**Hand-over after the visit: 100G transceiver for parallel single-mode links**

The customer runs data halls whose switches are joined by 12-fibre single-mode cable, up to 2 km long. They need a hot-pluggable QSFP28 100G optical transceiver: four lanes of 25.78 Gb/s each way at 1310 nm, sending on fibre positions 1 to 4 and receiving on 9 to 12. Volume is 100,000 a year. Factory cost should stay below 95 US dollars.

**It must fit**
- The SFF-8661 cage: body 18.35 x 8.5 mm in an opening of 18.65 x 8.8. The stop face is 4.2 from the module's inner tip, and the cage's two side flaps latch 29.6 in front of the stop. From 48.2 in front of the stop the module may grow, by 3.4 above and 1.6 below the body at most.
- The host connector: card edge 16.4 wide and 1.0 thick, 38 contacts at 0.8 pitch, edge 2.5 past the stop. Plugging in can push on the card with 60 N.
- A standard MPO plug (IEC 61754-7, sleeve 12.4 x 7.7) with an angled 12-fibre ferrule. Its spring presses with up to 11.8 N.

**Use**
- Technicians swap it from the aisle, without tools, with the switch running and cables on both sides.
- Releasing it takes 30 N at most. Whatever they pull on must bear 90 N.
- Latched, it must hold against 125 N.
- Overall length 140 mm at most, mass 50 g at most.

**Electrical and environment**
- 3.3 V, 3.5 W at most (the host's power class).
- Case 0 to 70 °C. The cage's heat sink rides on the flat top.
- Indoor air, no water. Radio noise must stay inside the module.
- The optical port must arrive clean.

## Design

I measure lengths from the cage's stop face, and heights from the lowest level the nose may reach. The body then lies between 1.6 and 10.1 mm. With walls of 0.8 there is 6.9 between floor and roof, and 16.8 between the side walls at the rear. The card takes 16.4 of that, so everything else has to work round the card.

**Two shells and a seam**

The body needs flat outside faces, thin walls, side grooves and a port, 100,000 times a year. Milled aluminium would be lighter, but at only five minutes a pair it means over 8,000 machine hours a year, which casting saves. I choose hot-chamber die-cast zinc, plated with copper and nickel. Zinc is heavy, so the 50 g limit keeps the shells hollow and the general wall near 0.8.

Four screws would be the obvious way to close them. At the rear, though, the side wall is under 0.8 thick and cannot hold an M1.4 thread. So the lower shell hooks over two level seats at the rear, with a lap of 0.45, and two M1.4 x 5 screws pull it up at the nose. Each screw has 5.0 - (2.8 - 0.95) = 3.15 of thread in the upper shell.

The seam would leak radio noise. A conductive silicone bead, 0.8 high, is dispensed into a groove 0.45 deep. With the 0.15 seam gap it is squeezed to 0.6, a quarter. A rim laps the seam inside, and two conductive gaskets close round the fibres: 2.0 of gasket in a gap of 1.7. The price is a steady load on the hooks, about 20 N with the pads and strips, which I expect to bow the shell by about 0.08. The cage opening has 0.3 to spare, but warm zinc creeps under a steady load, so the bow has to be measured after ageing at 70 °C.

**Letting go of the cage**

The flaps sit 41 mm behind the front of the nose. A hinged bail would still need a slider to reach them, plus a hinge and a cam, and fingers would have to get at the nose between cables. I use the slider alone, with a soft tab that loops round the plug and ends 52 mm in front of the nose.

The slider is one 0.4 stainless strip: a bridge over the nose and an arm in each flank. Behind each shoulder the arm ends in a tongue that slopes outward at 30 degrees. A pull of 2.0 draws the slope under the flap and lifts it to 0.05 below the flank; a 20 degree lead on the shoulder carries it on. The flaps bear on the shells, so the slider carries no holding load. A lug under each arm then meets the end of its slot, and further pull draws the module out.

Two springs return the slider. With 0.25 wire, 1.35 mean diameter and 24 active coils, the rate is 70,000 x 0.25⁴ / (8 x 1.35³ x 24) = 0.58 N/mm. From 13.5 free to 9.5 fitted they give 4.6 N together, and 6.9 N at full pull. Solid length is about 26 x 0.25 = 6.5, against 7.5 at full pull.

The tab is TPU moulded over two pierced, hammer-headed tangs. At 90 N each leg carries 45 N on about 5.5 mm², or 8 MPa, and its wave adds some bending. The tight spot is the slot's end in the zinc: less the spring's share, 41.5 N on 0.6 x 0.4 is about 173 MPa, against a yield near 220.

**Four lasers beside a receiver**

Packaged lasers come in round cans. Four of 5.6 mm need 22.4 in a row; even 3.8 mm cans take 15.2 of the 16.8 and leave no place for the receiver. A sealed box with glass feedthroughs could fit, but I expect it to cost too much; it isn't priced.

So four bare lasers on submounts stand on one open metal base, 10.2 wide, at 2.4 pitch. Each shines through a ball lens and an isolator into a fibre pigtail held in a steel sleeve. The sleeve is moved to peak power and laser-welded to the base's ground front. Pigtails alternate between 4.0 and 5.5 long, so a gripper can reach the long ones after the short ones are welded.

The base is injection-moulded 316 stainless, which welds well and is cheap. A low-expansion alloy would suit the lasers better. With 316, the 1.34 from laser to lens grows by 1.34 x 16e-6 x 45 = 1.0 µm between 25 and 70 °C. That stays open: coupling over temperature has to be tested, and the alloy taken if it fails. The lasers must also be a grade that lives without a sealed package.

The submounts lie level with the board, so the laser wires are about 0.5 long. One such wire is roughly 0.5 nH, some 40 ohm at 12.9 GHz, too much on a 25 ohm line; I put two on each pole. Out and back that still leaves about 40 ohm: the board needs a matching network, to be worked out before release. On the receive side a 45 degree fibre array turns the light down onto the photodiodes, with 0.26 wires to the preamplifier. Wires to the board are aluminium, which bonds to its immersion gold. Bent nickel-silver covers protect both groups.

The fibres have 18 to 19 mm between gasket and transmit pigtails. A full turn at the 5 mm rated radius needs 10 mm: too tall upright, and lying flat it would cross the other fibres. Each fibre gets a shallow bow with 0.5 of spare length instead. The longest cut may bend to about R5, with no margin, so cut length needs control.

**Board, heat and the port**

The card rests on ledges in the lower shell under two EPDM strips, 1.5 thick in a gap of 1.1. Two keys in its edge notches take the 60 N: 30 N on 0.7 x 0.85 is 50 MPa, against some 240 that FR4 takes on edge. A thin 0.9 card is held less firmly, and that hold is to be tested.

The driver makes 1.7 W. Its gap-filler pad is 5 x 5, 2.0 thick in a gap of 1.5, at 6 W/m K: 0.0015 / (6 x 25e-6) = 10 K/W, so 17 K. The chip's top reaches about 87 °C with the case at 70. The board's controller, not modelled here, will see similar heat and should be a 125 °C grade.

The MPO receptacle is moulded PBT-GF30, its flange caught in grooves of both shells. The plug's thrust goes from the ferrule through a stamped pin keeper into the upper shell's bulkhead. On the 3 mm² where the two sides of the ferrule's collar overlap it, 11.8 N is 4 MPa; the collar's top edge bears as well. An EPDM plug caps the port.

**Putting it together**

Transmitter first: lasers, lenses, then sleeves, short pigtails before long. It is glued under the edge of the reflowed board, the receiver is placed, wires are bonded and covers glued on. Pins, keeper, ferrule and receptacle make the port. The slider comes up round the upper shell 7.5 forward of home, where its bridge clears the nose, and slides back. Springs, pads and strips follow, then board and port together. The lower shell hooks in, swings shut through 6 degrees and takes its two screws. Label and dust plug come last.

**Check against the brief**

- Body 18.35 x 8.5, stop 4.2 from the tip, shoulders at 29.6: met as drawn; the belly may stand at about 8.6 before creep, inside 8.8, and the slider's arms up to 0.1 proud of each flank, 18.55 inside 18.65. The top is drawn flat for the heat sink; its flatness once screwed shut is to be measured.
- Growth in front of the cage: met in height as drawn, open in width. It starts at 50.1 and reaches 3.2 above (the tab) and 1.6 below, the latter with no margin, so the undersides of nose and tab must rise by their tolerance. Ahead of the nose the tab is 18.7 wide, 0.18 beyond each flank; the brief grants no growth there, so the buyer has to allow it, or the tab be narrowed to 18.35.
- Card 16.4 x 1.0, edge at 2.5: met. The 38 contacts at 0.8, their stagger and the soft start for hot plugging are left to the board's layout.
- 60 N on the card: keys at 50 MPa; to be tested.
- MPO port: sizes met, 12.4 x 7.7 in 12.5 x 7.9; 11.8 N thrust met at 4 MPa on the bulkhead, whose zinc yields near 220.
- Tool-free swap: met, by a straight pull.
- Release within 30 N: springs take 6.9 N; the flaps' share is to be tested.
- 90 N on the tab: to be tested, at the slot ends first.
- 125 N latched: 62.5 N on 0.7 x 1.65 of the upper shoulder alone is 54 MPa; to be tested with a cage.
- Length: met, 127.0 at rest and 129.0 pulled, of 140.
- Mass: met, 45 g of 50.
- 3.5 W: lasers and chips add up to 3.22 W, leaving 0.28 W for the rest; to be tested.
- Fibre positions 1 to 4 and 9 to 12: met.
- 25.78 Gb/s a lane, case 0 to 70 °C, 2 km reach and radio noise: to be tested.
- Clean port: dust plug fitted; its seal is to be tested.
- Cost: not costed; a priced parts list, with 400,000 lane alignments a year, must show it below 95 dollars. Cast shells, the open 316 base and stamped covers serve it.

design.py (build123d, millimetres) builds the pieces and their assembly, and ends with product, the parts list, where each made piece names the folder of its shop programs. Its other words: bodies: what moves as one, the first standing still; joins: how the copies of a body hold; joints: a tree, each at 0 in the pose drawn; loose: taken away before the rest moves; stops: copies that meet at the end of a range; springs: their two ends; cables: drawn only; order: each copy with the way it comes from, and how far; show: about six seconds of the product at work; stands: false if it is held, hung or bolted down; mounted: what a wall, door or bench holds; part_of: the larger machine; in_place: wound, tied or threaded where it sits; yearly: how many are made in a year; spec: the ratings, loads, sizes and flows of such a product; turn: leaves its place by turning; tools: tool points with their payload. Part 1 of 2:

FILE: design.py
from math import pi, radians, sqrt, tan

from build123d import *


# Body in the QSFP cage, SFF-8661: x = 0 is the stop face, the optical port looks along -x
HALF, BOTTOM, TOP = 18.35 / 2, 1.6, 10.1
TIP, SHOULDER, FRONT = 4.2, -29.6, -71.0
SHOULDER_LEAD, LEAD_ANGLE = 0.3, 20  # carries the cage's flap on from the tongue
NOSE_TOP, NOSE_STEP = 13.1, -63.6
RAMP_FOOT, RAMP_TOP, RAMP_UNDER = -50.1, -54.9, -52.9
WALL_END, HOOD_UNDER, HOOD_FLOOR, HOOD_RIM = -3.7, 7.45, 8.3, 0.85
HOOD_HOLE, HOOD_HOLE_Y = 1.6, 6.0
KEY_FROM, KEY_TO, KEY_Y = -18.0, 1.3, -6.7
LIP_END, LIP_HALF, LIP_T = 2.0, 7.0, 0.65
SEAM, SEAM_HIGH, SEAM_DROP = 2.8, 4.4, (-25.1, -23.7)
HOOK_FROM, HOOK_HEEL, HOOK_TIP, HOOK_TOP, HOOK_LAND = -8.3, -6.4, -5.4, 3.7, 0.45
LABEL_X, LABEL_L, LABEL_W, LABEL_T, LABEL_RECESS = -27.7, 38.2, 12.0, 0.1, 0.15
SCREW_X, SCREW_Y, SCREW_NOTCH, SCREW_SEAT, HEAD_D, HEAD_H = -65.5, 7.5, 3.2, 0.95, 2.5, 0.5
SCREW_D, SCREW_PITCH, SCREW_L, SCREW_HOLE, THREAD_DEPTH = 1.4, 0.3, 5.0, 1.6, 4.0  # M1.4 x 5

# Inside of the shells
WALL, DRAFT, PLAY, ROOT_R = 0.8, 1.5, 0.1, 0.3
NOSE_ROOM, MID_ROOM, REAR_ROOM = 6.15, 7.05, 8.4  # half widths
MID_FROM, REAR_FROM, DAM_T, DAM_GAP = -45.8, -26.2, 1.0, 0.3  # the dam stands clear of the thickest card's lanes
RIM_T, RIM_HIGH, RIM_LOW, RIM_DROP = 1.0, 5.0, 3.55, SHOULDER  # the lower shell's rim laps the seam on the inside
SEAM_GAP, SEAM_RISE = 0.15, -31.0  # room for plating and scatter behind the nose; the seam climbs to the shoulder behind the arm
BEAD_W, BEAD_TIP, BEAD_H, CHANNEL_W, CHANNEL_DEPTH = 0.5, 0.1, 0.8, 0.6, 0.45  # the seam's gasket, squeezed by a quarter, and its groove
HOOK_CHEEK, HOOK_LAP = 0.3, 0.45  # behind its sloping cheek each hook laps a level seat, which sets the tail's height
HOOK_ENTRY = 2.5  # the notch starts so many seam gaps before the hook, to let it over its seat
SEAT_X, SEAT_Z = HOOK_TIP - HOOK_LAP, HOOK_TOP - HOOK_LAND
ROOF, FLOOR = TOP - WALL, BOTTOM + WALL

# Release slider
STRIP, CORNER = 0.4, 0.25  # bent at a radius of one thickness
BRIDGE_FROM, ARM_END, ARM_LOW, ARM_HIGH, GROOVE_TOP = -69.5, -30.1, SEAM + 0.05, 8.65, 8.95
JOGGLE, JOGGLE_FROM, JOGGLE_TO = 1.0, -36.9, -33.5
TONGUE_FROM, TONGUE_END, TONGUE_LOW, TONGUE_HIGH, TONGUE_ANGLE = -29.7, -27.1, 4.55, 7.15, 30
LUG_FROM, LAND_H = -32.5, 0.2
WINDOW_FROM, WINDOW_TO, WINDOW_H = -50.7, -46.8, 2.8
FINGER_X, FINGER_W, SPRING_Z = -49.2, 1.6, 5.5
TANG_HIGH, TANG_IN, TANG_ANGLE = 7.6, 0.6, 35
TANG_END, TANG_HOLE, TANG_HOLE_X = -77.3, 2.4, -74.9
ANCHOR_TO, ANCHOR_LOW, ANCHOR_HIGH = -74.2, 1.9, 10.2  # the tang's head in the tab's foot
STROKE, LUG_H, LUG_R, LUG_PLAY = 2.0, 0.8, 0.1, 0.05  # the lug under each arm ends the stroke
ARM_PLAY_IN, ARM_PLAY_OUT, TONGUE_SUNK = 0.15, 0.1, 0.05  # the spring leans each lug on its slot's outer wall
SLOT_LEAD_W, SLOT_LEAD_H = 0.5, 0.35  # gathers the splayed lug as the lower shell closes
SPRING_D, SPRING_WIRE, SPRING_L, SPRING_FREE, SPRING_Y = 1.6, 0.25, 9.5, 13.5, 7.7
ARM_Y, GROOVE_Y = HALF - STRIP / 2, HALF - STRIP - PLAY
POCKET_Y, SLOT_Y = HALF - STRIP - JOGGLE - ARM_PLAY_IN, HALF - JOGGLE + ARM_PLAY_OUT
SPRING_FROM, SPRING_ROOM = FINGER_X - STRIP / 2 - SPRING_L, SPRING_D / 2 + PLAY
ENTRY = NOSE_STEP - FRONT + PLAY  # the slider goes in from below so far forward, where its bridge clears the nose

# Pull tab
TAB_REAR, TAB_END, TAB_HALF, TAB_INNER = -72.2, -122.8, 9.35, 7.4
TAB_T, TAB_R, TAB_EDGE, FOOT_X, FOOT_R, INSTEP_R = 3.0, 2.0, 0.25, -78.5, 3.5, 2.5
TAB_DRAFT = 0.5
WAVE = [(-83, 11.4), (-87, 11.0), (-92, 9.2), (-97, 8.4), (-101, 9.1), (-105, 10.7), (-110, 12.3), (-116, 13.1), (TAB_END - 1, 13.3)]
GRIP_FROM, GRIP_TO, GRIP_HALF, GRIP_SUNK, GRIP_T = -120.6, -106.0, 7.0, 0.9, 1.5
RIBS, RIB_FIRST, RIB_PITCH, RIB_W, RIB_H, RIB_L = 9, -117.7, 1.3, 0.5, 0.35, 11.0

# Optical port, IEC 61754-7 (MPO) and IEC 61754-5 (MT); its pieces are measured from the ferrule's face
MATE_X, AXIS_Z, PORT_W, PORT_H = -60.0, 6.5, 12.5, 7.9
CATCH_X, CATCH_GAP, CATCH_L, LATCH_GAP, LATCH_T, LATCH_H = -8.3, 8.5, 1.8, 9.7, 0.8, 3.0
CATCH_SPAN, CATCH_BEVEL, CATCH_FREE = 10.7, 0.15, -6.7  # the plug's sleeve, 10.85 inside, slides over the catches and locks them
GUIDE_FROM, GUIDE_GAP, GUIDE_W, KEYWAY, FUNNEL, FUNNEL_L = -5.8, 5.05, 7.6, 2.6, 0.8, 1.4
FLANGE_X, FLANGE_T, FLANGE_W, FLANGE_H, SLIP = 0.5, 1.5, 11.6, 9.7, 0.15
MT_W, MT_H, MT_L, MT_ANGLE, FIBRE_PITCH = 6.4, 2.5, 8.0, 8, 0.25
MT_COLLAR_X, MT_COLLAR_W, MT_COLLAR_H = 6.0, 7.0, 3.0
BOSS_END, BOSS_W, BOSS_H = MT_COLLAR_X - PLAY, 9.4, 4.5  # the receptacle's boss round the ferrule; its end is free beside the collar, for the gate
PIN_D, PIN_PITCH, PIN_OUT, PIN_L, PIN_NECK = 0.7, 4.6, 2.2, 11.0, 0.4
KEEPER_T, KEEPER_W, KEEPER_H, KEEPER_SLOT = 0.3, 8.0, 3.4, 3.2
BULKHEAD_T, BROW = 2.8, 0.6
GASKET_L, GASKET_W, GASKET_T, GASKET_GAP = 2.0, 5.6, 1.0, 1.7
SLACK = 0.5  # spare length in each fibre's bow; fibres are cut to 0.3
FLANGE_SEAT = MATE_X + FLANGE_X
BULKHEAD = MATE_X + MT_L + KEEPER_T  # takes the plug's thrust from the keeper
BULKHEAD_BACK = BULKHEAD + BULKHEAD_T
GASKET_END = BULKHEAD_BACK - PLAY

# Dust plug, from the ferrule's face
PLUG_FLANGE_X, PLUG_FLANGE_W, PLUG_FLANGE_H, PLUG_T = -12.0, 14.4, 9.6, 2.0
KNOB_X, KNOB_W, KNOB_H, STEM_T, STEM_R = -24.8, 10.0, 5.7, 2.2, 1.5
PLUG_GRIP, PLUG_LEAD, POCKET_X, COLLAR_OVER, COLLAR_TAPER = 0.4, 0.4, -6.0, 1.4, 16

# Circuit board with the card edge of SFF-8661
CARD_W, CARD_T, CARD_Z, CARD_EDGE = 16.4, 1.0, 3.8, 2.5
CARD_BEVEL = 0.25  # lead-in for the host's contacts
CARD_FROM, NOTCH_X, NOTCH_R = -25.0, -8.5, 0.8
CUTOUT_X, CUTOUT_Y = -19.8, -3.2  # the transmitter's corner
LEDGE_Y, LEDGE_FROM, LEDGE_TO = 7.5, -19.5, -7.0
CHIP_X, DRIVER_Y, AMPLIFIER_Y, CHIP_W, CHIP_H = -12.5, 3.0, -4.6, 5.0, 1.0
PAD_T, PAD_GAP = 2.0, 1.5
CLAMP_L, CLAMP_W, CLAMP_T, CLAMP_GAP = 10.0, 0.8, 1.5, 1.1  # firm strips under the rails clamp the board on its ledges
CARD_TOP = CARD_Z + CARD_T

# Transmitter, measured from the beams' height at the emitter base's front face
BASE_Y, BASE_TOP, BASE_FRONT, BAY_L, BAY_W, GLUE = 2.0, 1.4, 1.0, 2.8, 1.7, 0.05
SHELF_L = 3.0  # the base's shelf, glued under the board's edge
BASE_PAD_L, BASE_PAD_W, BASE_PAD_T, BASE_PAD_GAP = 3.5, 8.5, 1.0, 0.8
LANE_PITCH, LENS_D, APERTURE, LASER_X = 2.4, 1.5, 1.0, 2.9  # the lens images the laser on the fibre's end
MOUNT_L, MOUNT_W, LASER_L, STRIPE_H = 1.4, 1.8, 0.25, 0.1
MONITOR_GAP, MONITOR_L, MONITOR_W = 0.2, 0.3, 0.4  # faces the laser's rear facet
SLEEVE_D, SLEEVE_BORE, SLEEVE_L, SLEEVE_FLOOR = 2.2, 1.55, 3.5, 0.4
ISOLATOR_L, PIGTAIL_D, PIGTAIL_L = 1.0, 1.5, (4.0, 5.5)
FIBRE_END = 1.6  # at the lens's focus; each pigtail is slid to peak power before it is welded
LASER_BOND_Y, MONITOR_BOND_Y, FOIL, COVER_L, SKIRT_GAP = 0.35, 0.8, 0.2, 7.0, 0.3
LANES = [LANE_PITCH * (1.5 - i) for i in range(4)]
BASE_W, BED_L, SHELF_HALF = 4 * LANE_PITCH + 0.6, LASER_X + MOUNT_L, LANES[0] + MOUNT_W / 2 + PLAY
BASE_X, BEAM_Z = CUTOUT_X - GLUE - BED_L, CARD_TOP + STRIPE_H  # the submounts lie level with the board, against its edge
LASER_BOND_X = CUTOUT_X + 0.4
LENS_X = BASE_FRONT + ((LENS_D / 2) ** 2 - (APERTURE / 2) ** 2) ** 0.5  # seated on the aperture's rim

# Receiver, preamplifier die and bond pads in a row
RECEIVER_Y, DIODE_X, DIODE_L, DIE_L, DIE_W, DIE_H, DIE_GAP = -5.4, -19.3, 1.2, 1.5, 1.8, 0.15, 0.1
DIE_BOND_PITCH, DIE_SUPPLY_Y, DIE_SIDE_PITCH = 0.3, 1.2, 0.55
ARRAY_L, ARRAY_W, ARRAY_H = 5.5, 2.0, 1.5
SHIELD_FROM, SHIELD_L, SHIELD_W, SHIELD_H = -22.5, 7.0, 3.6, 2.1
DIE_X = DIODE_X + DIODE_L / 2 + DIE_GAP + DIE_L / 2
DIE_BOND_X = DIE_X + DIE_L / 2 + 0.35
# Bonds on the die's flanks (x, side): supply, ground, the two-wire bus that picks a lane
DIE_SIDE_BONDS = {"VRX": (DIE_X, -1), "GND": (DIE_X, 1), "ISDA": (DIE_X - DIE_SIDE_PITCH, 1), "ISCL": (DIE_X + DIE_SIDE_PITCH, -1),
                  "RSSI": (DIE_X + DIE_SIDE_PITCH, 1)}

CUT = Mode.SUBTRACT
SIDES = (-1, 1)
FROM_X = (Align.MIN, Align.CENTER, Align.CENTER)
FROM_Z = (Align.CENTER, Align.CENTER, Align.MIN)


def block(x0, x1, half, z0, z1, y=0, draft=0, r=0, mode=Mode.ADD):
    """A rectangle at z0, drawn to z1 with draft."""
    with BuildSketch(Plane.XY.offset(z0)) as plan:
        with Locations(((x0 + x1) / 2, y)):
            RectangleRounded(x1 - x0, 2 * half, r) if r else Rectangle(x1 - x0, 2 * half)
    return extrude(plan.sketch, z1 - z0, taper=draft, mode=mode)


def bar(x0, x1, w, h, z=0, draft=0, r=0, mode=Mode.ADD):
    """A section at x0, drawn to x1 with draft."""
    with BuildSketch(Plane.YZ.offset(x0)) as section:
        with Locations((0, z)):
            RectangleRounded(w, h, r) if r else Rectangle(w, h)
    return extrude(section.sketch, x1 - x0, taper=draft, mode=mode)


def across(points, half, y=0, r=0, mode=Mode.ADD):
    """A side outline (x, z), drawn to both sides of y."""
    with BuildSketch(Plane.XZ.offset(-y)) as side:
        Polygon(*points, align=None)
        if r:
            fillet(side.vertices(), r)
    return extrude(side.sketch, half, both=True, mode=mode)


def bent(points, t, plane):
    """The section of a strip along its middle line, bent at an inside radius of one thickness."""
    with BuildSketch(plane) as section:
        with BuildLine():
            FilletPolyline(*points, radius=1.5 * t)
        trace(line_width=t)
    return section.sketch


def step(gap):
    """The seam's step at the shoulder, lifted by gap."""
    return [(SEAM_RISE - gap / 2, SEAM + gap), (SHOULDER - gap / 2, SEAM_HIGH + gap),
            (SEAM_DROP[0] + gap / 2, SEAM_HIGH + gap), (SEAM_DROP[1] + gap / 2, SEAM + gap)]


def seam(gap):
    """The shells bear on each other at the nose and on the hooks' seats; the gap keeps all other faces clear."""
    notch = HOOK_FROM - HOOK_ENTRY * gap
    return [(FRONT, SEAM), (RAMP_TOP, SEAM), (RAMP_UNDER, SEAM + gap), *step(gap), (notch, SEAM + gap), (notch + 0.7, HOOK_TOP + gap),
            (HOOK_TIP + gap, HOOK_TOP + gap), (HOOK_TIP + gap, SEAT_Z), (HOOK_HEEL + gap, BOTTOM + 0.55), (HOOK_HEEL + gap, BOTTOM)]


def along_seam(foot, top, height):
    """A trapezium on the floor of the gasket's groove, swept under the bulkhead and both walls from hook to hook."""
    rise, crest, brink, drop = step(-CHANNEL_DEPTH)
    low, high, front, jog = rise[1], crest[1], BULKHEAD + BEAD_W / 2, REAR_FROM - CHANNEL_W / 2
    nose, mid, rear = NOSE_ROOM + CHANNEL_W / 2, POCKET_Y - CHANNEL_W / 2, REAR_ROOM + SEAM_GAP
    side = [(front, nose, low), (MID_FROM - SEAM_GAP, nose, low), (MID_FROM + 1 - SEAM_GAP, mid, low), (rise[0], mid, low), (crest[0], mid, high),
            (jog, mid, high), (jog, rear, high), (brink[0], rear, high), (drop[0], rear, low), (HOOK_FROM - BEAD_W, rear, low)]
    with BuildPart() as strip:
        with BuildLine():
            Polyline((front, 0, low), *side)
        with BuildSketch(Plane.XZ):
            with Locations((front, low)):
                Polygon((-foot / 2, 0), (foot / 2, 0), (top / 2, height), (-top / 2, height), align=None)
        sweep(transition=Transition.RIGHT)
        mirror(about=Plane.XZ)
    return strip.part


def room(z0, z1, draft, inset=0, front=MATE_X - 0.5, rear=TIP + 1):
    """The hollow of both shells."""
    steps = [(MID_FROM, NOSE_ROOM), (MID_FROM + 1, MID_ROOM), (REAR_FROM, MID_ROOM), (REAR_FROM, REAR_ROOM)]
    side = [(front, NOSE_ROOM - inset), *[(x + inset, y - inset) for x, y in steps], (rear, REAR_ROOM - inset)]
    with BuildPart() as hollow:
        with BuildSketch(Plane.XY.offset(z0)) as plan:
            Polygon(*[(x, -y) for x, y in side], *side[::-1], align=None)
            fillet(plan.vertices(), 0.5)
        extrude(amount=z1 - z0, taper=draft)
    return hollow.part


def grooves():
    """Room for the slider's arms, with the pockets for the cage's flaps."""
    plan = [(FRONT, HALF), (FRONT, GROOVE_Y), (JOGGLE_FROM - ENTRY, GROOVE_Y), (JOGGLE_TO - ENTRY, POCKET_Y), (SHOULDER, POCKET_Y),
            (SHOULDER, HALF - SHOULDER_LEAD), (SHOULDER + SHOULDER_LEAD / tan(radians(LEAD_ANGLE)), HALF)]
    with BuildPart() as hollow:
        with BuildSketch(Plane.XY.offset(SEAM)):
            Polygon(*plan, align=None)
        extrude(amount=GROOVE_TOP - SEAM)
        mirror(about=Plane.XZ)
    return hollow.part


def bulkhead_back(z, gap=0):
    """A point (x, z) on the bulkhead's back, or by gap behind it."""
    return BULKHEAD_BACK + gap + (z - SEAM) * tan(radians(DRAFT)), z


def port():
    """Room for the MPO plug's sleeve of 12.4 x 7.7."""
    with BuildPart() as hollow:
        bar(FLANGE_SEAT, FRONT - 1, PORT_W, PORT_H, AXIS_Z, draft=-1)
    return hollow.part


def make_upper_shell(tapped=True):
    deck, face = NOSE_TOP - STRIP - PLAY, BULKHEAD - BROW
    with BuildPart() as shell:
        across([*seam(SEAM_GAP), (WALL_END, BOTTOM), (WALL_END, HOOD_UNDER), (TIP, HOOD_UNDER), (TIP, TOP), (RAMP_FOOT, TOP),
                (RAMP_TOP, NOSE_TOP), (NOSE_STEP, NOSE_TOP), (NOSE_STEP, deck), (FRONT, deck)], HALF)
        block(SEAT_X, HOOK_TIP + SEAM_GAP, HALF - HOOK_CHEEK - PLAY, BOTTOM, SEAT_Z)
        # Grooves for the slider, with the pockets for its tongues and springs
        add(grooves(), mode=CUT)
        for s in SIDES:
            block(FRONT, NOSE_STEP, 1, 0, NOSE_TOP, y=s * (GROOVE_Y + 1), mode=CUT)
            block(SHOULDER, TONGUE_END + 0.25, 1, SEAM_HIGH, TONGUE_HIGH + 0.15, y=s * (POCKET_Y + 1), mode=CUT)
            block(SPRING_FROM, WINDOW_TO, 1, SEAM, SPRING_Z + SPRING_ROOM, y=s * (SPRING_Y - SPRING_ROOM + 1), mode=CUT)
        fillet(shell.edges().filter_by(Axis.X).filter_by_position(Axis.Z, deck, deck), STRIP)
        add(room(BOTTOM, HOOD_UNDER, DRAFT), mode=CUT)
        add(split(room(BOTTOM, ROOF, DRAFT), Plane.YZ.offset(WALL_END - DAM_T), Keep.BOTTOM, mode=Mode.PRIVATE), mode=CUT)
        # Bulkhead with the keeper's seat and the fibres' gate, dam against radio noise, and the metal under the key notch
        across([(face, SEAM + SEAM_GAP), bulkhead_back(SEAM + SEAM_GAP), bulkhead_back(ROOF),
                (face - (ROOF - SEAM) * tan(radians(DRAFT)), ROOF)], NOSE_ROOM)
        block(face - 1, BULKHEAD, KEEPER_W / 2 + PLAY, SEAM, AXIS_Z + KEEPER_H / 2 + PLAY, mode=CUT)
        block(BULKHEAD - 1, MID_FROM, GASKET_W / 2 + 2 * PLAY, SEAM, AXIS_Z + GASKET_GAP / 2, draft=DRAFT, r=ROOT_R, mode=CUT)
        block(WALL_END - 1.5 * DAM_T, WALL_END - 0.5 * DAM_T, REAR_ROOM, CARD_TOP + DAM_GAP, ROOF, draft=-DRAFT)
        block(KEY_FROM - WALL, WALL_END, 1.4, HOOD_UNDER, ROOF, y=KEY_Y + WALL - 1.4, draft=-DRAFT, r=ROOT_R)
        # Heat pedestals over the chips, the rails over the clamp strips, and the board's keys
        for s, y in zip(SIDES, (AMPLIFIER_Y, DRIVER_Y)):
            half = (REAR_ROOM - s * y + CHIP_W / 2) / 2
            block(CHIP_X - CHIP_W / 2, CHIP_X + CHIP_W / 2, half, CARD_TOP + CHIP_H + PAD_GAP, ROOF, y=s * (REAR_ROOM - half), draft=-DRAFT, r=ROOT_R)
            block(LEDGE_FROM, LEDGE_TO, 0.6, CARD_TOP + CLAMP_GAP, ROOF, y=s * (CARD_W / 2 - CLAMP_W + 0.6), draft=-DRAFT, r=ROOT_R)
            with BuildSketch(Plane.XY.offset(CARD_Z + SEAM_GAP)):
                with Locations((NOTCH_X, s * CARD_W / 2)):
                    Circle(NOTCH_R - PLAY)
            extrude(amount=ROOF - CARD_Z, taper=-DRAFT)
        fillet(shell.faces().filter_by_position(Axis.Z, ROOF - 0.01, ROOF + 0.01).filter_by(Axis.Z).edges(), ROOT_R)
        # Port, and the groove for the receptacle's flange
        add(port(), mode=CUT)
        block(FLANGE_SEAT, FLANGE_SEAT + FLANGE_T + SLIP, FLANGE_W / 2 + PLAY, SEAM, AXIS_Z + FLANGE_H / 2 + PLAY, mode=CUT)
        block(FLANGE_SEAT, RAMP_UNDER, FLANGE_W / 2 + PLAY, SEAM, AXIS_Z + PORT_H / 2, mode=CUT)
        # Hood: the recess for the cage's stop, the key notch and two holes
        block(0, TIP, HALF - HOOD_RIM, HOOD_FLOOR, TOP, mode=CUT)
        block(KEY_FROM, KEY_TO, 2, HOOD_FLOOR, TOP, y=KEY_Y - 2, mode=CUT)
        for s in SIDES:
            block(PLAY, PLAY + HOOD_HOLE, HOOD_HOLE / 2, HOOD_UNDER, HOOD_FLOOR, y=s * HOOD_HOLE_Y, r=0.2, mode=CUT)
        if tapped:
            with Locations(*[(SCREW_X, s * SCREW_Y, SEAM) for s in SIDES]):
                Cylinder(SCREW_D / 2, THREAD_DEPTH, align=FROM_Z, mode=CUT)
                Cylinder((SCREW_D - SCREW_PITCH) / 2, THREAD_DEPTH + 1, align=FROM_Z, mode=CUT)
    return shell.part

def make_lower_shell():
    crest = [bulkhead_back(FLOOR, PLAY), bulkhead_back(RIM_HIGH, PLAY), (RIM_DROP - 1.5, RIM_HIGH), (RIM_DROP, RIM_LOW), (CUTOUT_X - 1, RIM_LOW),
             (CUTOUT_X - 0.5, CARD_Z), (LEDGE_TO, CARD_Z), (LEDGE_TO + 0.5, RIM_LOW), (WALL_END, RIM_LOW), (WALL_END, FLOOR)]
    lug_floor = ARM_LOW - LUG_H - LUG_PLAY
    slot = [(POCKET_Y, SEAM), (POCKET_Y, lug_floor), (SLOT_Y, lug_floor), (SLOT_Y, SEAM - SLOT_LEAD_H), (SLOT_Y + SLOT_LEAD_W, SEAM)]
    with BuildPart() as rim:
        across(crest, HALF)
        add(room(FLOOR, ROOF, DRAFT, PLAY), mode=Mode.INTERSECT)
    with BuildPart() as shell:
        across([*seam(0), (RAMP_FOOT, BOTTOM), (RAMP_UNDER, 0), (FRONT, 0)], HALF)
        add([grooves(), port(), room(RIM_LOW, ROOF, -DRAFT)], mode=CUT)
        block(REAR_FROM, LEDGE_FROM, REAR_ROOM, RIM_LOW, ROOF, mode=CUT)
        block(FLANGE_SEAT, FLANGE_SEAT + FLANGE_T + SLIP, FLANGE_W / 2 + PLAY, AXIS_Z - FLANGE_H / 2 - PLAY, SEAM, mode=CUT)
        # The hooks' level undersides, the tail, and the lip under the card
        block(SEAT_X - SEAM_GAP, HOOK_TIP, HALF - HOOK_CHEEK, BOTTOM, SEAT_Z, mode=CUT)
        block(HOOK_HEEL, WALL_END, REAR_ROOM - PLAY, BOTTOM, FLOOR)
        block(WALL_END, LIP_END, LIP_HALF, BOTTOM, BOTTOM + LIP_T)
        # The rim stiffens the shell, carries the board and rises beside the transmitter; the fibre gasket's post; the seam gasket's bed and groove
        add(rim.part)
        add(room(FLOOR, ROOF, -DRAFT, PLAY + RIM_T, BULKHEAD_BACK + RIM_T, WALL_END - DAM_T), mode=CUT)
        block(REAR_FROM + 0.5, CUTOUT_X - 0.5, RIM_T / 2 - PLAY / 2, RIM_LOW, RIM_HIGH, y=REAR_ROOM - PLAY - RIM_T / 2, draft=DRAFT)
        block(GASKET_END - GASKET_L - PLAY, BULKHEAD_BACK + RIM_T / 2, GASKET_W / 2 + PLAY, SEAM, AXIS_Z - GASKET_GAP / 2, draft=DRAFT)
        add(along_seam(CHANNEL_W, CHANNEL_W, -CHANNEL_DEPTH))
        add(along_seam(CHANNEL_W, CHANNEL_W, RIM_T + 2 * CHANNEL_DEPTH), mode=CUT)
        for s in SIDES:
            # The spring's bed, and the slot that holds the arm in and ends its stroke
            block(SPRING_FROM + 0.3, WINDOW_TO - 0.3, SPRING_D / 2, SEAM, SPRING_Z - SPRING_ROOM, y=s * SPRING_Y, draft=DRAFT)
            with BuildSketch(Plane.YZ.offset(LUG_FROM - STROKE)):
                Polygon(*[(s * y, z) for y, z in slot], align=None)
            extrude(amount=SHOULDER - 0.2 - LUG_FROM + STROKE, dir=(1, 0, 0), mode=CUT)
            # Screw notch
            with BuildSketch():
                with Locations((SCREW_X, s * (SCREW_Y + 2))):
                    SlotCenterToCenter(4, SCREW_NOTCH, rotation=90)
            extrude(amount=SCREW_SEAT, mode=CUT)
            with Locations((SCREW_X, s * SCREW_Y)):
                Cylinder(SCREW_HOLE / 2, SEAM, align=FROM_Z, mode=CUT)
        block(LABEL_X - LABEL_L / 2 - 0.2, LABEL_X + LABEL_L / 2 + 0.2, LABEL_W / 2 + 0.2, BOTTOM, BOTTOM + LABEL_RECESS, r=0.8, mode=CUT)
    return shell.part


# The slider's arm seen from above (middle of the strip), and from the side
ARM_PATH = [(TANG_END, ARM_Y - TANG_IN), (FRONT - PLAY - TANG_IN / tan(radians(TANG_ANGLE)), ARM_Y - TANG_IN), (FRONT - PLAY, ARM_Y),
            (JOGGLE_FROM, ARM_Y), (JOGGLE_TO, ARM_Y - JOGGLE), (TONGUE_FROM, ARM_Y - JOGGLE),
            (TONGUE_FROM + (JOGGLE - TONGUE_SUNK) / tan(radians(TONGUE_ANGLE)), ARM_Y - TONGUE_SUNK), (TONGUE_END, ARM_Y - TONGUE_SUNK)]
FINGER_PATH = [(WINDOW_FROM, ARM_Y), (FINGER_X, ARM_Y), (FINGER_X, SPRING_Y - SPRING_D / 2 + 0.05)]
ARM_SIDE = [(BRIDGE_FROM, NOSE_TOP), (BRIDGE_FROM, TANG_HIGH), (ANCHOR_TO, TANG_HIGH), (ANCHOR_TO, ANCHOR_HIGH), (TANG_END, ANCHOR_HIGH),
            (TANG_END, ANCHOR_LOW), (ANCHOR_TO, ANCHOR_LOW), (ANCHOR_TO, ARM_LOW), (LUG_FROM, ARM_LOW),
            (LUG_FROM, ARM_LOW - LUG_H), (ARM_END, ARM_LOW - LUG_H), (ARM_END, TONGUE_LOW), (TONGUE_END, TONGUE_LOW),
            (TONGUE_END, TONGUE_HIGH), (ARM_END, TONGUE_HIGH), (ARM_END, ARM_HIGH + LAND_H), (LUG_FROM, ARM_HIGH + LAND_H),
            (LUG_FROM - LAND_H, ARM_HIGH), (NOSE_STEP, ARM_HIGH), (NOSE_STEP, NOSE_TOP)]


def make_release_slider():
    knee = NOSE_TOP - 2 * STRIP
    with BuildPart() as slider:
        extrude(bent(ARM_PATH, STRIP, Plane.XY), knee)
        with BuildSketch(Plane.XZ) as side:
            Polygon(*ARM_SIDE, align=None)
            fillet([v for v in side.vertices() if v.Y < knee and not LUG_FROM - 1 < v.X < LUG_FROM + 1], CORNER)
            fillet(side.vertices().filter_by_position(Axis.X, LUG_FROM - 1, LUG_FROM + 1), LUG_R)
            with Locations(((WINDOW_FROM + WINDOW_TO) / 2, SPRING_Z)):
                RectangleRounded(WINDOW_TO - WINDOW_FROM, WINDOW_H, CORNER, mode=CUT)
            with Locations((TANG_HOLE_X, (ARM_LOW + TANG_HIGH) / 2)):
                Circle(TANG_HOLE / 2, mode=CUT)
        extrude(amount=HALF + 1, both=True, mode=Mode.INTERSECT)
        extrude(bent(FINGER_PATH, STRIP, Plane.XY.offset(SPRING_Z)), FINGER_W / 2, both=True)
        mirror(about=Plane.XZ)
        crown = NOSE_TOP - STRIP / 2
        bridge = [(-ARM_Y, knee - 1), (-ARM_Y, crown), (ARM_Y, crown), (ARM_Y, knee - 1)]
        extrude(bent(bridge, STRIP, Plane.YZ.offset(BRIDGE_FROM)), NOSE_STEP - BRIDGE_FROM, dir=(1, 0, 0))
    return slider.part


def wave(drop):
    """The tab's top line, lowered by drop."""
    return Spline(*[(x, z - drop) for x, z in WAVE], tangents=[(-1, 0), (-1, 0)])


def beside_wave(drop, z, rear=TAB_REAR, half=TAB_HALF):
    """All that lies between the lowered top line and the level z."""
    with BuildPart() as band:
        with BuildSketch(Plane.XZ):
            with BuildLine():
                line = wave(drop)
                Polyline(line @ 0, (rear, (line @ 0).Y), (rear, z), ((line @ 1).X, z), line @ 1)
            make_face()
        extrude(amount=half, both=True)
    return band.part


def make_pull_tab():
    high, slider = WAVE[-1][1] + 0.1, make_release_slider()
    with BuildPart() as dish:
        block(GRIP_FROM, GRIP_TO + 4, GRIP_HALF, 0, high, r=TAB_R)
    hollows = [dish.part & beside_wave(GRIP_SUNK, high + 1), dish.part & beside_wave(GRIP_SUNK + GRIP_T, -1)]
    floor = wave(GRIP_SUNK).edge()
    with BuildPart() as tab:
        with BuildSketch(Plane.XY.offset(high)) as plan:
            with Locations((TAB_END, 0)):
                Rectangle(TAB_REAR - TAB_END, 2 * TAB_HALF, align=FROM_X[:2])
            fillet(plan.vertices().group_by(Axis.X)[0], TAB_R)
            with Locations((GRIP_TO, 0)):
                RectangleRounded(-GRIP_TO, 2 * TAB_INNER, 1, align=FROM_X[:2], mode=CUT)
        extrude(amount=-high, taper=TAB_DRAFT)
        with BuildSketch(Plane.XZ) as side:
            with BuildLine():
                top, under = wave(0), wave(TAB_T)
                Line(top @ 1, under @ 1)
                Polyline(top @ 0, (FRONT, WAVE[0][1]), (FRONT, 0), (FOOT_X, 0), (FOOT_X, WAVE[0][1] - TAB_T), under @ 0)
            make_face()
            heel, hollow = side.vertices().filter_by_position(Axis.X, FOOT_X, FOOT_X).sort_by(Axis.Y)
            fillet(heel, FOOT_R)
            fillet(side.vertices().sort_by_distance(hollow)[0], INSTEP_R)
        extrude(amount=TAB_HALF + 1, both=True, mode=Mode.INTERSECT)
        fillet(tab.edges(), TAB_EDGE)
        add(hollows, mode=CUT)
        for i in range(RIBS):
            x = RIB_FIRST + i * RIB_PITCH
            z = floor.intersect(Plane.YZ.offset(x))[0].Y
            block(x - RIB_W / 2, x + RIB_W / 2, RIB_L / 2, z - RIB_H, z + RIB_H, r=0.2)
        add(slider, mode=CUT)
    return tab.part


def make_return_spring():
    with BuildPart() as spring:
        Cylinder(SPRING_D / 2, SPRING_L, align=FROM_Z)
        Cylinder(SPRING_D / 2 - SPRING_WIRE, SPRING_L, align=FROM_Z, mode=CUT)
    return spring.part


def make_screw():
    with BuildPart() as screw:
        Cylinder(HEAD_D / 2, HEAD_H, align=FROM_Z)
        fillet(screw.edges().sort_by(Axis.Z)[-1], 0.3)
        with Locations((0, 0, -SCREW_L)):
            Cylinder(SCREW_D / 2, SCREW_L, align=FROM_Z)
        with BuildSketch(Plane.XY.offset(HEAD_H)):
            Rectangle(1.5, 0.35)
            Rectangle(0.35, 1.5)
        extrude(amount=-0.4, taper=10, mode=CUT)
    return screw.part


def make_mpo_receptacle():
    root, gap, back, tip = FLANGE_X + FLANGE_T / 2, LATCH_GAP / 2, CATCH_SPAN / 2, CATCH_X - CATCH_L
    mouth, throat = GUIDE_GAP / 2 + FUNNEL, GUIDE_FROM + FUNNEL_L
    with BuildPart() as receptacle:
        for s in SIDES:
            block(FLANGE_X, FLANGE_X + FLANGE_T, FLANGE_W / 2, 0, s * FLANGE_H / 2, draft=0.5)
            block(root, BOSS_END, BOSS_W / 2, 0, s * BOSS_H / 2)
        # Guides and keyway, with their funnels
        bar(GUIDE_FROM, root, GUIDE_W, PORT_H - 2 * PLAY)
        bar(FLANGE_X, GUIDE_FROM, GUIDE_W + 1, GUIDE_GAP, draft=-0.5, mode=CUT)
        across([(GUIDE_FROM, -mouth), (throat, -GUIDE_GAP / 2), (throat, GUIDE_GAP / 2), (GUIDE_FROM, mouth)], GUIDE_W, mode=CUT)
        with BuildSketch():
            side = [(GUIDE_FROM, KEYWAY / 2 + FUNNEL), (throat, KEYWAY / 2), (FLANGE_X, KEYWAY / 2)]
            Polygon(*[(x, -y) for x, y in side], *side[::-1], align=None)
        extrude(amount=PORT_H / 2, mode=CUT)
        # Latch arms: a lead-in of 30 degrees, and a back of 50 that the plug's sleeve locks
        with BuildSketch() as arms:
            Polygon((FLANGE_X, gap), (FLANGE_X, gap - 0.6), (root, gap - 0.6), (root, gap + LATCH_T), (CATCH_FREE + 0.3, gap + LATCH_T),
                    (CATCH_FREE, back), (tip + 2 * CATCH_BEVEL, back), (tip, back - CATCH_BEVEL), (tip, gap),
                    (CATCH_X - 0.8, CATCH_GAP / 2), (CATCH_X - 0.5, CATCH_GAP / 2), (CATCH_X, gap), align=None)
            fillet(arms.vertices().sort_by_distance((FLANGE_X, gap))[0], 0.5)
            mirror(about=Plane.XZ)
        extrude(amount=LATCH_H / 2, both=True)
        bar(MT_COLLAR_X, 0, MT_W + SLIP, MT_H + SLIP, draft=-0.5, mode=CUT)
    return receptacle.part


def make_mt_ferrule():
    lean = MT_H / 2 * tan(radians(MT_ANGLE))
    with BuildPart() as ferrule:
        across([(-lean, -MT_H / 2), (MT_L, -MT_H / 2), (MT_L, MT_H / 2), (lean, MT_H / 2)], MT_W / 2)
        bar(MT_COLLAR_X, MT_L, MT_COLLAR_W, MT_COLLAR_H)
        with BuildSketch(Plane.YZ):
            with GridLocations(PIN_PITCH, 0, 2, 1):
                Circle(PIN_D / 2)
        extrude(amount=MT_L, both=True, mode=CUT)
    return ferrule.part


def make_guide_pin():
    with BuildPart() as pin:
        with Locations((0, 0, -PIN_OUT)):
            Cylinder(PIN_D / 2, PIN_L, align=FROM_Z)
        chamfer(pin.edges().sort_by(Axis.Z)[0], 0.2)
        with BuildSketch(Plane.XY.offset(MT_L)):
            Circle(PIN_D)
            Circle(PIN_NECK / 2, mode=CUT)
        extrude(amount=KEEPER_T + 0.02, mode=CUT)
    return pin.part


def make_pin_keeper():
    with BuildPart() as keeper:
        with BuildSketch():
            RectangleRounded(KEEPER_W, KEEPER_H, 0.3)
            with Locations((0, -KEEPER_H / 2)):
                RectangleRounded(KEEPER_SLOT, KEEPER_H + 0.8, 0.3, mode=CUT)
                with GridLocations(PIN_PITCH, 0, 2, 1):
                    SlotCenterToCenter(KEEPER_H, PIN_NECK + PLAY, rotation=90, mode=CUT)
        extrude(amount=KEEPER_T)
    return keeper.part


def make_dust_plug():
    neck = PLUG_FLANGE_X - PLUG_T
    with BuildPart() as plug:
        with BuildSketch(Plane.XZ) as side:
            with Locations((KNOB_X, 0)):
                Rectangle(PLUG_T, KNOB_H, align=FROM_X[:2])
                Rectangle(neck - KNOB_X, STEM_T, align=FROM_X[:2])
            fillet([v for v in side.vertices() if v.X < neck - 1 and abs(v.Y) < STEM_T], STEM_R)
        extrude(amount=KNOB_W / 2, both=True)
        bar(KNOB_X, neck, KNOB_W, KNOB_H, r=0.4, mode=Mode.INTERSECT)
        bar(neck, PLUG_FLANGE_X, PLUG_FLANGE_W, PLUG_FLANGE_H, r=0.4)
        # A tapered collar shuts the port's mouth; the nose grips between the guides and caps the ferrule
        bar(PLUG_FLANGE_X, CATCH_X - CATCH_L - 0.2, PORT_W + COLLAR_OVER, PORT_H + COLLAR_OVER, draft=COLLAR_TAPER, r=0.8)
        bar(PLUG_FLANGE_X, FLANGE_X, CATCH_GAP + PLUG_GRIP, GUIDE_GAP + PLUG_GRIP, r=0.5)
        chamfer(plug.edges().group_by(Axis.X)[-1], PLUG_LEAD)
        bar(POCKET_X, FLANGE_X, MT_W + 0.4, MT_H + 0.5, r=0.3, mode=CUT)
    return plug.part


def make_circuit_board():
    with BuildPart() as board:
        with BuildSketch() as plan:
            Polygon((CARD_EDGE, -CARD_W / 2), (CARD_EDGE, CARD_W / 2), (CUTOUT_X, CARD_W / 2), (CUTOUT_X, CUTOUT_Y),
                    (CARD_FROM, CUTOUT_Y), (CARD_FROM, -CARD_W / 2), align=None)
            fillet(plan.vertices(), 0.5)
        extrude(amount=CARD_T)
        for s in SIDES:
            with Locations((NOTCH_X, s * CARD_W / 2)):
                Cylinder(NOTCH_R, CARD_T, align=FROM_Z, mode=CUT)
            across([(CARD_EDGE, CARD_T / 2 + s * (CARD_T / 2 - CARD_BEVEL)), (CARD_EDGE, CARD_T / 2 + s * CARD_T / 2),
                    (CARD_EDGE - CARD_BEVEL, CARD_T / 2 + s * CARD_T / 2)], CARD_W, mode=CUT)
    return board.part


def make_emitter_base(stock=0):
    bed, under, half = -LENS_D / 2, FLOOR + BASE_PAD_GAP - BEAM_Z, SHELF_HALF
    with BuildPart() as base:
        block(-stock, BAY_L, BASE_W / 2, under, BASE_TOP)
        block(BAY_L, BED_L, half, under, bed)
        block(BAY_L, BED_L + SHELF_L, half, under, CARD_Z - GLUE - BEAM_Z, r=0.3)
        for y in LANES:
            block(BASE_FRONT, BAY_L + 1, BAY_W / 2, bed, BASE_TOP, y=y, draft=-1, r=0.3, mode=CUT)
        with BuildSketch(Plane.YZ):
            with GridLocations(LANE_PITCH, 0, 4, 1):
                Circle(APERTURE / 2)
        extrude(amount=BASE_FRONT, both=True, mode=CUT)
    return base.part


def make_laser():
    """Submount, laser chip and monitor diode."""
    with BuildPart() as laser:
        block(0, MOUNT_L, MOUNT_W / 2, -LENS_D / 2, -STRIPE_H)
        block(0, LASER_L, LASER_L / 2, -STRIPE_H, 0.02)
        block(LASER_L + MONITOR_GAP, LASER_L + MONITOR_GAP + MONITOR_L, MONITOR_W / 2, -STRIPE_H, MONITOR_W - STRIPE_H)
    return laser.part


def make_ball_lens():
    with BuildPart() as lens:
        Sphere(LENS_D / 2)
    return lens.part


def make_pigtail_sleeve():
    with BuildPart() as sleeve:
        Cylinder(SLEEVE_D / 2, SLEEVE_L, align=FROM_Z)
        chamfer(sleeve.edges().sort_by(Axis.Z)[-1], 0.1)
        with Locations((0, 0, SLEEVE_L)):
            CounterBoreHole(APERTURE / 2, SLEEVE_BORE / 2, SLEEVE_L - SLEEVE_FLOOR)
    return sleeve.part


def make_isolator():
    with BuildPart() as isolator:
        Cylinder(PIGTAIL_D / 2, ISOLATOR_L, align=FROM_Z)
    return isolator.part


def make_pigtail(length):
    with BuildPart() as pigtail:
        with BuildSketch(Plane.XZ):
            Polygon((0, 0), (PIGTAIL_D / 2, 0), (PIGTAIL_D / 2, length - 1.8), (0.9, length - 1.8), (0.9, length - 0.7),
                    (0.3, length), (0, length), align=None)
        revolve()
    return pigtail.part

def make_fibre_array():
    with BuildPart() as array:
        across([(-ARRAY_L, 0), (-0.8, 0), (-0.8, DIE_H + 0.05), (0.15, DIE_H + 0.05),
                (0.15 - (ARRAY_H - DIE_H - 0.05), ARRAY_H), (-ARRAY_L, ARRAY_H)], ARRAY_W / 2)
    return array.part


def make_laser_cover():
    path = [(0, FOIL / 2), (COVER_L, FOIL / 2), (COVER_L, CARD_TOP + SKIRT_GAP - BEAM_Z - BASE_TOP)]
    with BuildPart() as cover:
        extrude(bent(path, FOIL, Plane.XZ), BASE_W / 2, both=True)
    return cover.part


def make_receiver_shield():
    side, crown, end = (SHIELD_W - FOIL) / 2, SHIELD_H - FOIL / 2, SHIELD_L - FOIL / 2
    with BuildPart() as shield:
        extrude(bent([(-side, 0), (-side, crown), (side, crown), (side, 0)], FOIL, Plane.YZ), SHIELD_L - 3 * FOIL, dir=(1, 0, 0))
        extrude(bent([(0, crown), (end, crown), (end, SKIRT_GAP)], FOIL, Plane.XZ), SHIELD_W / 2 - 3 * FOIL, both=True)
    return shield.part


def make_flat(length, width, t, r=0):
    """Chips, dies, pads, gaskets and label."""
    with BuildPart() as flat:
        block(-length / 2, length / 2, width / 2, 0, t, r=r)
    return flat.part


def make_thermal_pad():
    return make_flat(CHIP_W, CHIP_W, PAD_T, 0.5)


def make_base_pad():
    return make_flat(BASE_PAD_L, BASE_PAD_W, BASE_PAD_T, 0.5)


def make_fibre_gasket():
    return make_flat(GASKET_L, GASKET_W, GASKET_T, 0.5)


def make_clamp_strip():
    return make_flat(CLAMP_L, CLAMP_W, CLAMP_T, 0.3)


def make_seam_gasket():
    return along_seam(BEAD_W, BEAD_TIP, BEAD_H)


def make_label():
    return make_flat(LABEL_L, LABEL_W, LABEL_T, 0.6)


if __name__ == "__main__":
    mate, base = Pos(MATE_X, 0, AXIS_Z), Pos(BASE_X, BASE_Y, BEAM_Z)
    beams = [base * Pos(0, y, 0) * Rot(0, -90, 0) for y in LANES]
    stub = Pos(0, 0, FIBRE_END)
    chip, pad, gasket = make_flat(CHIP_W, CHIP_W, CHIP_H), make_thermal_pad(), make_fibre_gasket()
    spring, screw, pin, laser, lens = make_return_spring(), make_screw(), make_guide_pin(), make_laser(), make_ball_lens()
    sleeve, isolator, (short, long) = make_pigtail_sleeve(), make_isolator(), map(make_pigtail, PIGTAIL_L)
    assembly = Compound(children=[
        Location() * make_upper_shell(),  # Upper shell-1
        Location() * make_lower_shell(),  # Lower shell-1
        *[Pos(SCREW_X, s * SCREW_Y, SCREW_SEAT) * Rot(180, 0, 0) * screw for s in SIDES],  # Screw
        Location() * make_release_slider(),  # Release slider-1
        Location() * make_pull_tab(),  # Pull tab-1
        *[Pos(SPRING_FROM, s * SPRING_Y, SPRING_Z) * Rot(0, 90, 0) * spring for s in SIDES],  # Return spring
        mate * make_mpo_receptacle(),  # MPO receptacle-1
        mate * make_mt_ferrule(),  # MT ferrule-1
        *[mate * Pos(0, s * PIN_PITCH / 2, 0) * Rot(0, 90, 0) * pin for s in SIDES],  # Guide pin
        mate * Plane.YZ.offset(MT_L).location * make_pin_keeper(),  # Pin keeper-1
        *[Pos(GASKET_END - GASKET_L / 2, 0, z) * gasket for z in (AXIS_Z, AXIS_Z - GASKET_T)],  # Fibre gasket
        mate * make_dust_plug(),  # Dust plug-1
        Pos(0, 0, CARD_Z) * make_circuit_board(),  # Circuit board-1
        Pos(CHIP_X, DRIVER_Y, CARD_TOP) * chip,  # Driver chip-1
        Pos(CHIP_X, AMPLIFIER_Y, CARD_TOP) * chip,  # Amplifier chip-1
        base * make_emitter_base(),  # Emitter base-1
        *[base * Pos(LASER_X, y, 0) * laser for y in LANES],  # Laser
        *[base * Pos(LENS_X, y, 0) * lens for y in LANES],  # Ball lens
        *[beam * sleeve for beam in beams],  # Pigtail sleeve
        *[beam * Pos(0, 0, SLEEVE_FLOOR) * isolator for beam in beams],  # Isolator
        *[beam * stub * short for beam in beams[0::2]],  # Short pigtail
        *[beam * stub * long for beam in beams[1::2]],  # Long pigtail
        base * Pos(0, 0, BASE_TOP) * make_laser_cover(),  # Laser cover-1
        Pos(DIODE_X, RECEIVER_Y, CARD_TOP) * make_flat(DIODE_L, DIE_W, DIE_H),
        Pos(DIE_X, RECEIVER_Y, CARD_TOP) * make_flat(DIE_L, DIE_W, DIE_H),  # Preamplifier die-1
        Pos(DIODE_X, RECEIVER_Y, CARD_TOP) * make_fibre_array(),  # Fibre array-1
        Pos(SHIELD_FROM, RECEIVER_Y, CARD_TOP) * make_receiver_shield(),  # Receiver shield-1
        *[Pos(CHIP_X, y, CARD_TOP + CHIP_H) * pad for y in (AMPLIFIER_Y, DRIVER_Y)],  # Thermal pad
        Pos(BASE_X + LASER_X + BASE_PAD_L / 2, BASE_Y, FLOOR + BASE_PAD_GAP - BASE_PAD_T) * make_base_pad(),  # Base pad-1
        *[Pos(LEDGE_FROM + CLAMP_L / 2, s * (CARD_W - CLAMP_W) / 2, CARD_TOP) * make_clamp_strip() for s in SIDES],  # Clamp strip
        Location() * make_seam_gasket(),  # Seam gasket-1
        Pos(LABEL_X, 0, BOTTOM + LABEL_RECESS - LABEL_T) * make_label(),  # Label-1
    ])


def copies(name, count):
    return [f"{name}-{i + 1}" for i in range(count)]


def put(names, way, travel=12):
    return {"put": names, "from": way, "travel": travel}


def fibre(y, end):
    """From the ferrule through the gaskets, then in a bow that takes up its spare length; G.657.B3, bent at R5 or more."""
    gate = (GASKET_END, y, AXIS_Z)
    run, across_by, fall = (b - a for a, b in zip(gate, end))
    crown = (GASKET_END + run / 2, y + across_by / 2, AXIS_Z + fall / 2 + 2 * sqrt(SLACK * run) / pi)
    path = [((MATE_X + MT_L, y, AXIS_Z), AFT), (gate, AFT), (crown, [1, 1.5 * across_by / run, 1.5 * fall / run]), (end, AFT)]
    return {"d": FIBRE_PITCH, "finish": "yellow plastic", "through": [["module", list(p), way] for p, way in path]}


def bond(start, end, metal="aluminium"):
    """A bond wire; those to the board are aluminium wedge bonds, which hold on its immersion gold."""
    way = [b - a for a, b in zip(start, end)]
    return {"d": 0.025, "finish": metal, "through": [["module", list(p), way] for p in (start, end)]}


UP, DOWN, FORE, AFT = [0, 0, 1], [0, 0, -1], [-1, 0, 0], [1, 0, 0]
PIGTAILS = ["Short pigtail-1", "Long pigtail-1", "Short pigtail-2", "Long pigtail-2"]
DIE_TOP, DIE_PAD = CARD_TOP + DIE_H, 0.08  # bond pads lie so far inside the edge of a die or submount
fibres, bonds = [], []
for i, lane in enumerate(LANES):  # positions 1 to 4 transmit, 9 to 12 receive
    y, diode = (5.5 - i) * FIBRE_PITCH, RECEIVER_Y + (i - 1.5) * FIBRE_PITCH
    fibres += [fibre(y, (BASE_X - FIBRE_END - PIGTAIL_L[i % 2], BASE_Y + lane, BEAM_Z)), fibre(-y, (DIODE_X - ARRAY_L, diode, CARD_TOP + 0.3))]
    for s in SIDES:
        # Two wires to each pole of the laser and one to each of its monitor; preamplifier to board
        for off in (LASER_BOND_Y - 0.1, LASER_BOND_Y + 0.1, MONITOR_BOND_Y):
            bonds.append(bond(*[(x, BASE_Y + lane + s * off, CARD_TOP) for x in (BASE_X + BED_L - DIE_PAD, LASER_BOND_X)]))
        bonds.append(bond(*[(x, diode + s * FIBRE_PITCH / 4, DIE_TOP) for x in (DIODE_X + DIODE_L / 2 - DIE_PAD, DIE_X - DIE_L / 2 + DIE_PAD)], "gold"))
        out = (2 * i - 3 + s / 2) * DIE_BOND_PITCH
        bonds.append(bond((DIE_X + DIE_L / 2 - DIE_PAD, RECEIVER_Y + 0.75 * out, DIE_TOP), (DIE_BOND_X, RECEIVER_Y + out, CARD_TOP)))
bonds += [bond((x, RECEIVER_Y + s * (DIE_W / 2 - DIE_PAD), DIE_TOP), (x, RECEIVER_Y + s * DIE_SUPPLY_Y, CARD_TOP)) for x, s in DIE_SIDE_BONDS.values()]

product = {
    "name": "QSFP28 100G parallel single-mode transceiver",
    "yearly": 100000,
    "pieces": {
        "Upper shell": {"folder": "upper_shell", "material": "zinc", "finish": "#d0d2d3 nickel",
                        "threads": [{"male": False, "d": SCREW_D, "pitch": SCREW_PITCH, "from": [SCREW_X, s * SCREW_Y, SEAM],
                                     "to": [SCREW_X, s * SCREW_Y, SEAM + THREAD_DEPTH]} for s in SIDES]},
        "Lower shell": {"folder": "lower_shell", "material": "zinc", "finish": "#d0d2d3 nickel"},
        "Release slider": {"folder": "release_slider", "material": "stainless steel 304", "finish": "#c6cbcd stainless steel"},  # half-hard strip
        "Pull tab": {"folder": "pull_tab", "material": "TPU", "finish": "#3f8fe6 plastic"},
        "Return spring": {"folder": "return_spring", "material": "stainless steel 304", "finish": "stainless steel"},
        "MPO receptacle": {"folder": "mpo_receptacle", "material": "PBT-GF30 V0", "finish": "black plastic"},
        "Pin keeper": {"folder": "pin_keeper", "material": "stainless steel 304", "finish": "stainless steel"},
        "Fibre gasket": {"folder": "fibre_gasket", "material": "silicone", "finish": "dark grey rubber"},  # conductive grade
        "Dust plug": {"folder": "dust_plug", "material": "rubber EPDM", "finish": "black rubber"},
        "Circuit board": {"folder": "circuit_board", "material": "FR4", "finish": "green plastic"},
        "Emitter base": {"folder": "emitter_base", "material": "stainless steel 316", "finish": "stainless steel"},
        "Pigtail sleeve": {"folder": "pigtail_sleeve", "material": "stainless steel 304", "finish": "stainless steel"},
        "Laser cover": {"folder": "laser_cover", "material": "nickel silver", "finish": "nickel"},
        "Receiver shield": {"folder": "receiver_shield", "material": "nickel silver", "finish": "nickel"},
        "Thermal pad": {"folder": "thermal_pad", "material": "silicone", "finish": "pink rubber"},  # gap filler of 50 Shore 00 and 6 W/m K
        "Base pad": {"folder": "base_pad", "material": "silicone", "finish": "pink rubber"},  # gap filler of 50 Shore 00 and 6 W/m K
        "Clamp strip": {"folder": "clamp_strip", "material": "rubber EPDM", "finish": "black rubber"},  # 50 Shore A
        "Label": {"folder": "label", "material": "PET", "finish": "white plastic"},
        "Screw": {"bought": "precision pan head screw M1.4 x 5, cross recess, locking patch", "material": "stainless steel 304", "finish": "stainless steel",
                  "threads": [{"male": True, "d": SCREW_D, "pitch": SCREW_PITCH, "from": [0, 0, 0], "to": [0, 0, -SCREW_L]}]},
        "Seam gasket": {"bought": "form-in-place EMI gasket paste, nickel-graphite silicone 45 Shore A, bead 0.5 x 0.8", "material": "silicone", "finish": "dark grey rubber"},
        "MT ferrule": {"bought": "MT ferrule, 12 fibres, single-mode, 8 degrees", "material": "PPS-GF40", "finish": "dark grey plastic"},
        "Guide pin": {"bought": "MT guide pin 0.7 x 11", "material": "stainless steel 420", "finish": "stainless steel"},
        "Driver chip": {"bought": "quad 25G laser driver chip with CDR, back-terminated 25 ohm outputs, BGA 5 x 5, 3.3 V 1.7 W", "finish": "black plastic", "grams": 0.06},
        "Amplifier chip": {"bought": "quad 25G limiting amplifier chip with CDR, BGA 5 x 5, 3.3 V 0.8 W", "finish": "black plastic", "grams": 0.06},
        "Preamplifier die": {"bought": "quad 25G transimpedance amplifier, bare die, pitch 0.25, RSSI output switched by lane over a two-wire bus, 3.3 V 0.4 W", "finish": "dark grey plastic", "grams": 0.001},
        "Laser": {"bought": "DFB laser diode 1310 nm 25G on submount with monitor diode, 0.08 W", "finish": "gold", "grams": 0.005},
        "Ball lens": {"bought": "ball lens 1.5, index 1.7, coated for 1310 nm", "material": "glass", "finish": "clear"},
        "Isolator": {"bought": "optical isolator 1310 nm, 1.5 x 1", "finish": "blackened steel", "grams": 0.01},
        "Short pigtail": {"bought": "single-mode fibre pigtail, ferrule 1.5 x 4", "material": "stainless steel 304", "finish": "stainless steel"},
        "Long pigtail": {"bought": "single-mode fibre pigtail, ferrule 1.5 x 5.5", "material": "stainless steel 304", "finish": "stainless steel"},
        "Photodiode array": {"bought": "PIN photodiode array 4 x 25G, pitch 0.25, on its carrier", "finish": "gold", "grams": 0.001},
        "Fibre array": {"bought": "V-groove fibre array, 4 fibres, 45 degree end", "material": "glass", "finish": "clear"},
    },
    "bodies": {"module": ["Upper shell-1"], "slider": ["Release slider-1", "Pull tab-1"], "plug": ["Dust plug-1"]},
    "joins": [
        ["Pull tab-1", "Release slider-1", "overmould"],
        *[[name, "Circuit board-1", "solder"] for name in ("Driver chip-1", "Amplifier chip-1")],
        *[[name, "Circuit board-1", "glue"] for name in ("Photodiode array-1", "Fibre array-1")],
        *[[name, "Circuit board-1", "glue"] for name in ("Emitter base-1", "Preamplifier die-1", "Receiver shield-1")],  # silver epoxy
        *[[name, "Emitter base-1", "glue"] for name in copies("Laser", 4)],  # silver epoxy
        *[[name, "Emitter base-1", "glue"] for name in [*copies("Ball lens", 4), "Laser cover-1"]],
        *[[f"Isolator-{i}", f"Pigtail sleeve-{i}", "glue"] for i in range(1, 5)],
        *[[name, f"Pigtail sleeve-{i}", "weld"] for i, name in enumerate(PIGTAILS, 1)],  # pulsed laser spots through the sleeve, at focus
        *[[name, "Emitter base-1", "weld"] for name in copies("Pigtail sleeve", 4)],  # pulsed laser spots from above and below, once centred
        *[[name, "Upper shell-1", "glue"] for name in ("Thermal pad-1", "Thermal pad-2", "Fibre gasket-1", *copies("Clamp strip", 2))],  # self-adhesive
        *[[name, "Lower shell-1", "glue"] for name in ("Base pad-1", "Fibre gasket-2", "Label-1")],
        ["Seam gasket-1", "Lower shell-1", "glue"],  # dispensed into its groove, where it cures and sticks
    ],
    "joints": [
        {"name": "latch", "type": "slide", "on": "module", "moves": "slider", "at": [FINGER_X, 0, SPRING_Z], "axis": FORE, "range": [0, STROKE]},
        {"name": "unplug", "type": "slide", "on": "module", "moves": "plug", "at": [MATE_X, 0, AXIS_Z], "axis": FORE, "range": [0, 15], "loose": True},
    ],
    "stops": [{"joint": "latch", "at": 0, "between": ["Release slider-1", "Upper shell-1"]},
              {"joint": "latch", "at": STROKE, "between": ["Release slider-1", "Lower shell-1"]}],
    "springs": [{"copy": name, "from": ["module", [SPRING_FROM, s * SPRING_Y, SPRING_Z]], "to": ["slider", [SPRING_FROM + SPRING_L, s * SPRING_Y, SPRING_Z]]}
                for name, s in zip(copies("Return spring", 2), SIDES)],
    "cables": fibres + bonds,  # glass fibres that carry the light, and bond wires
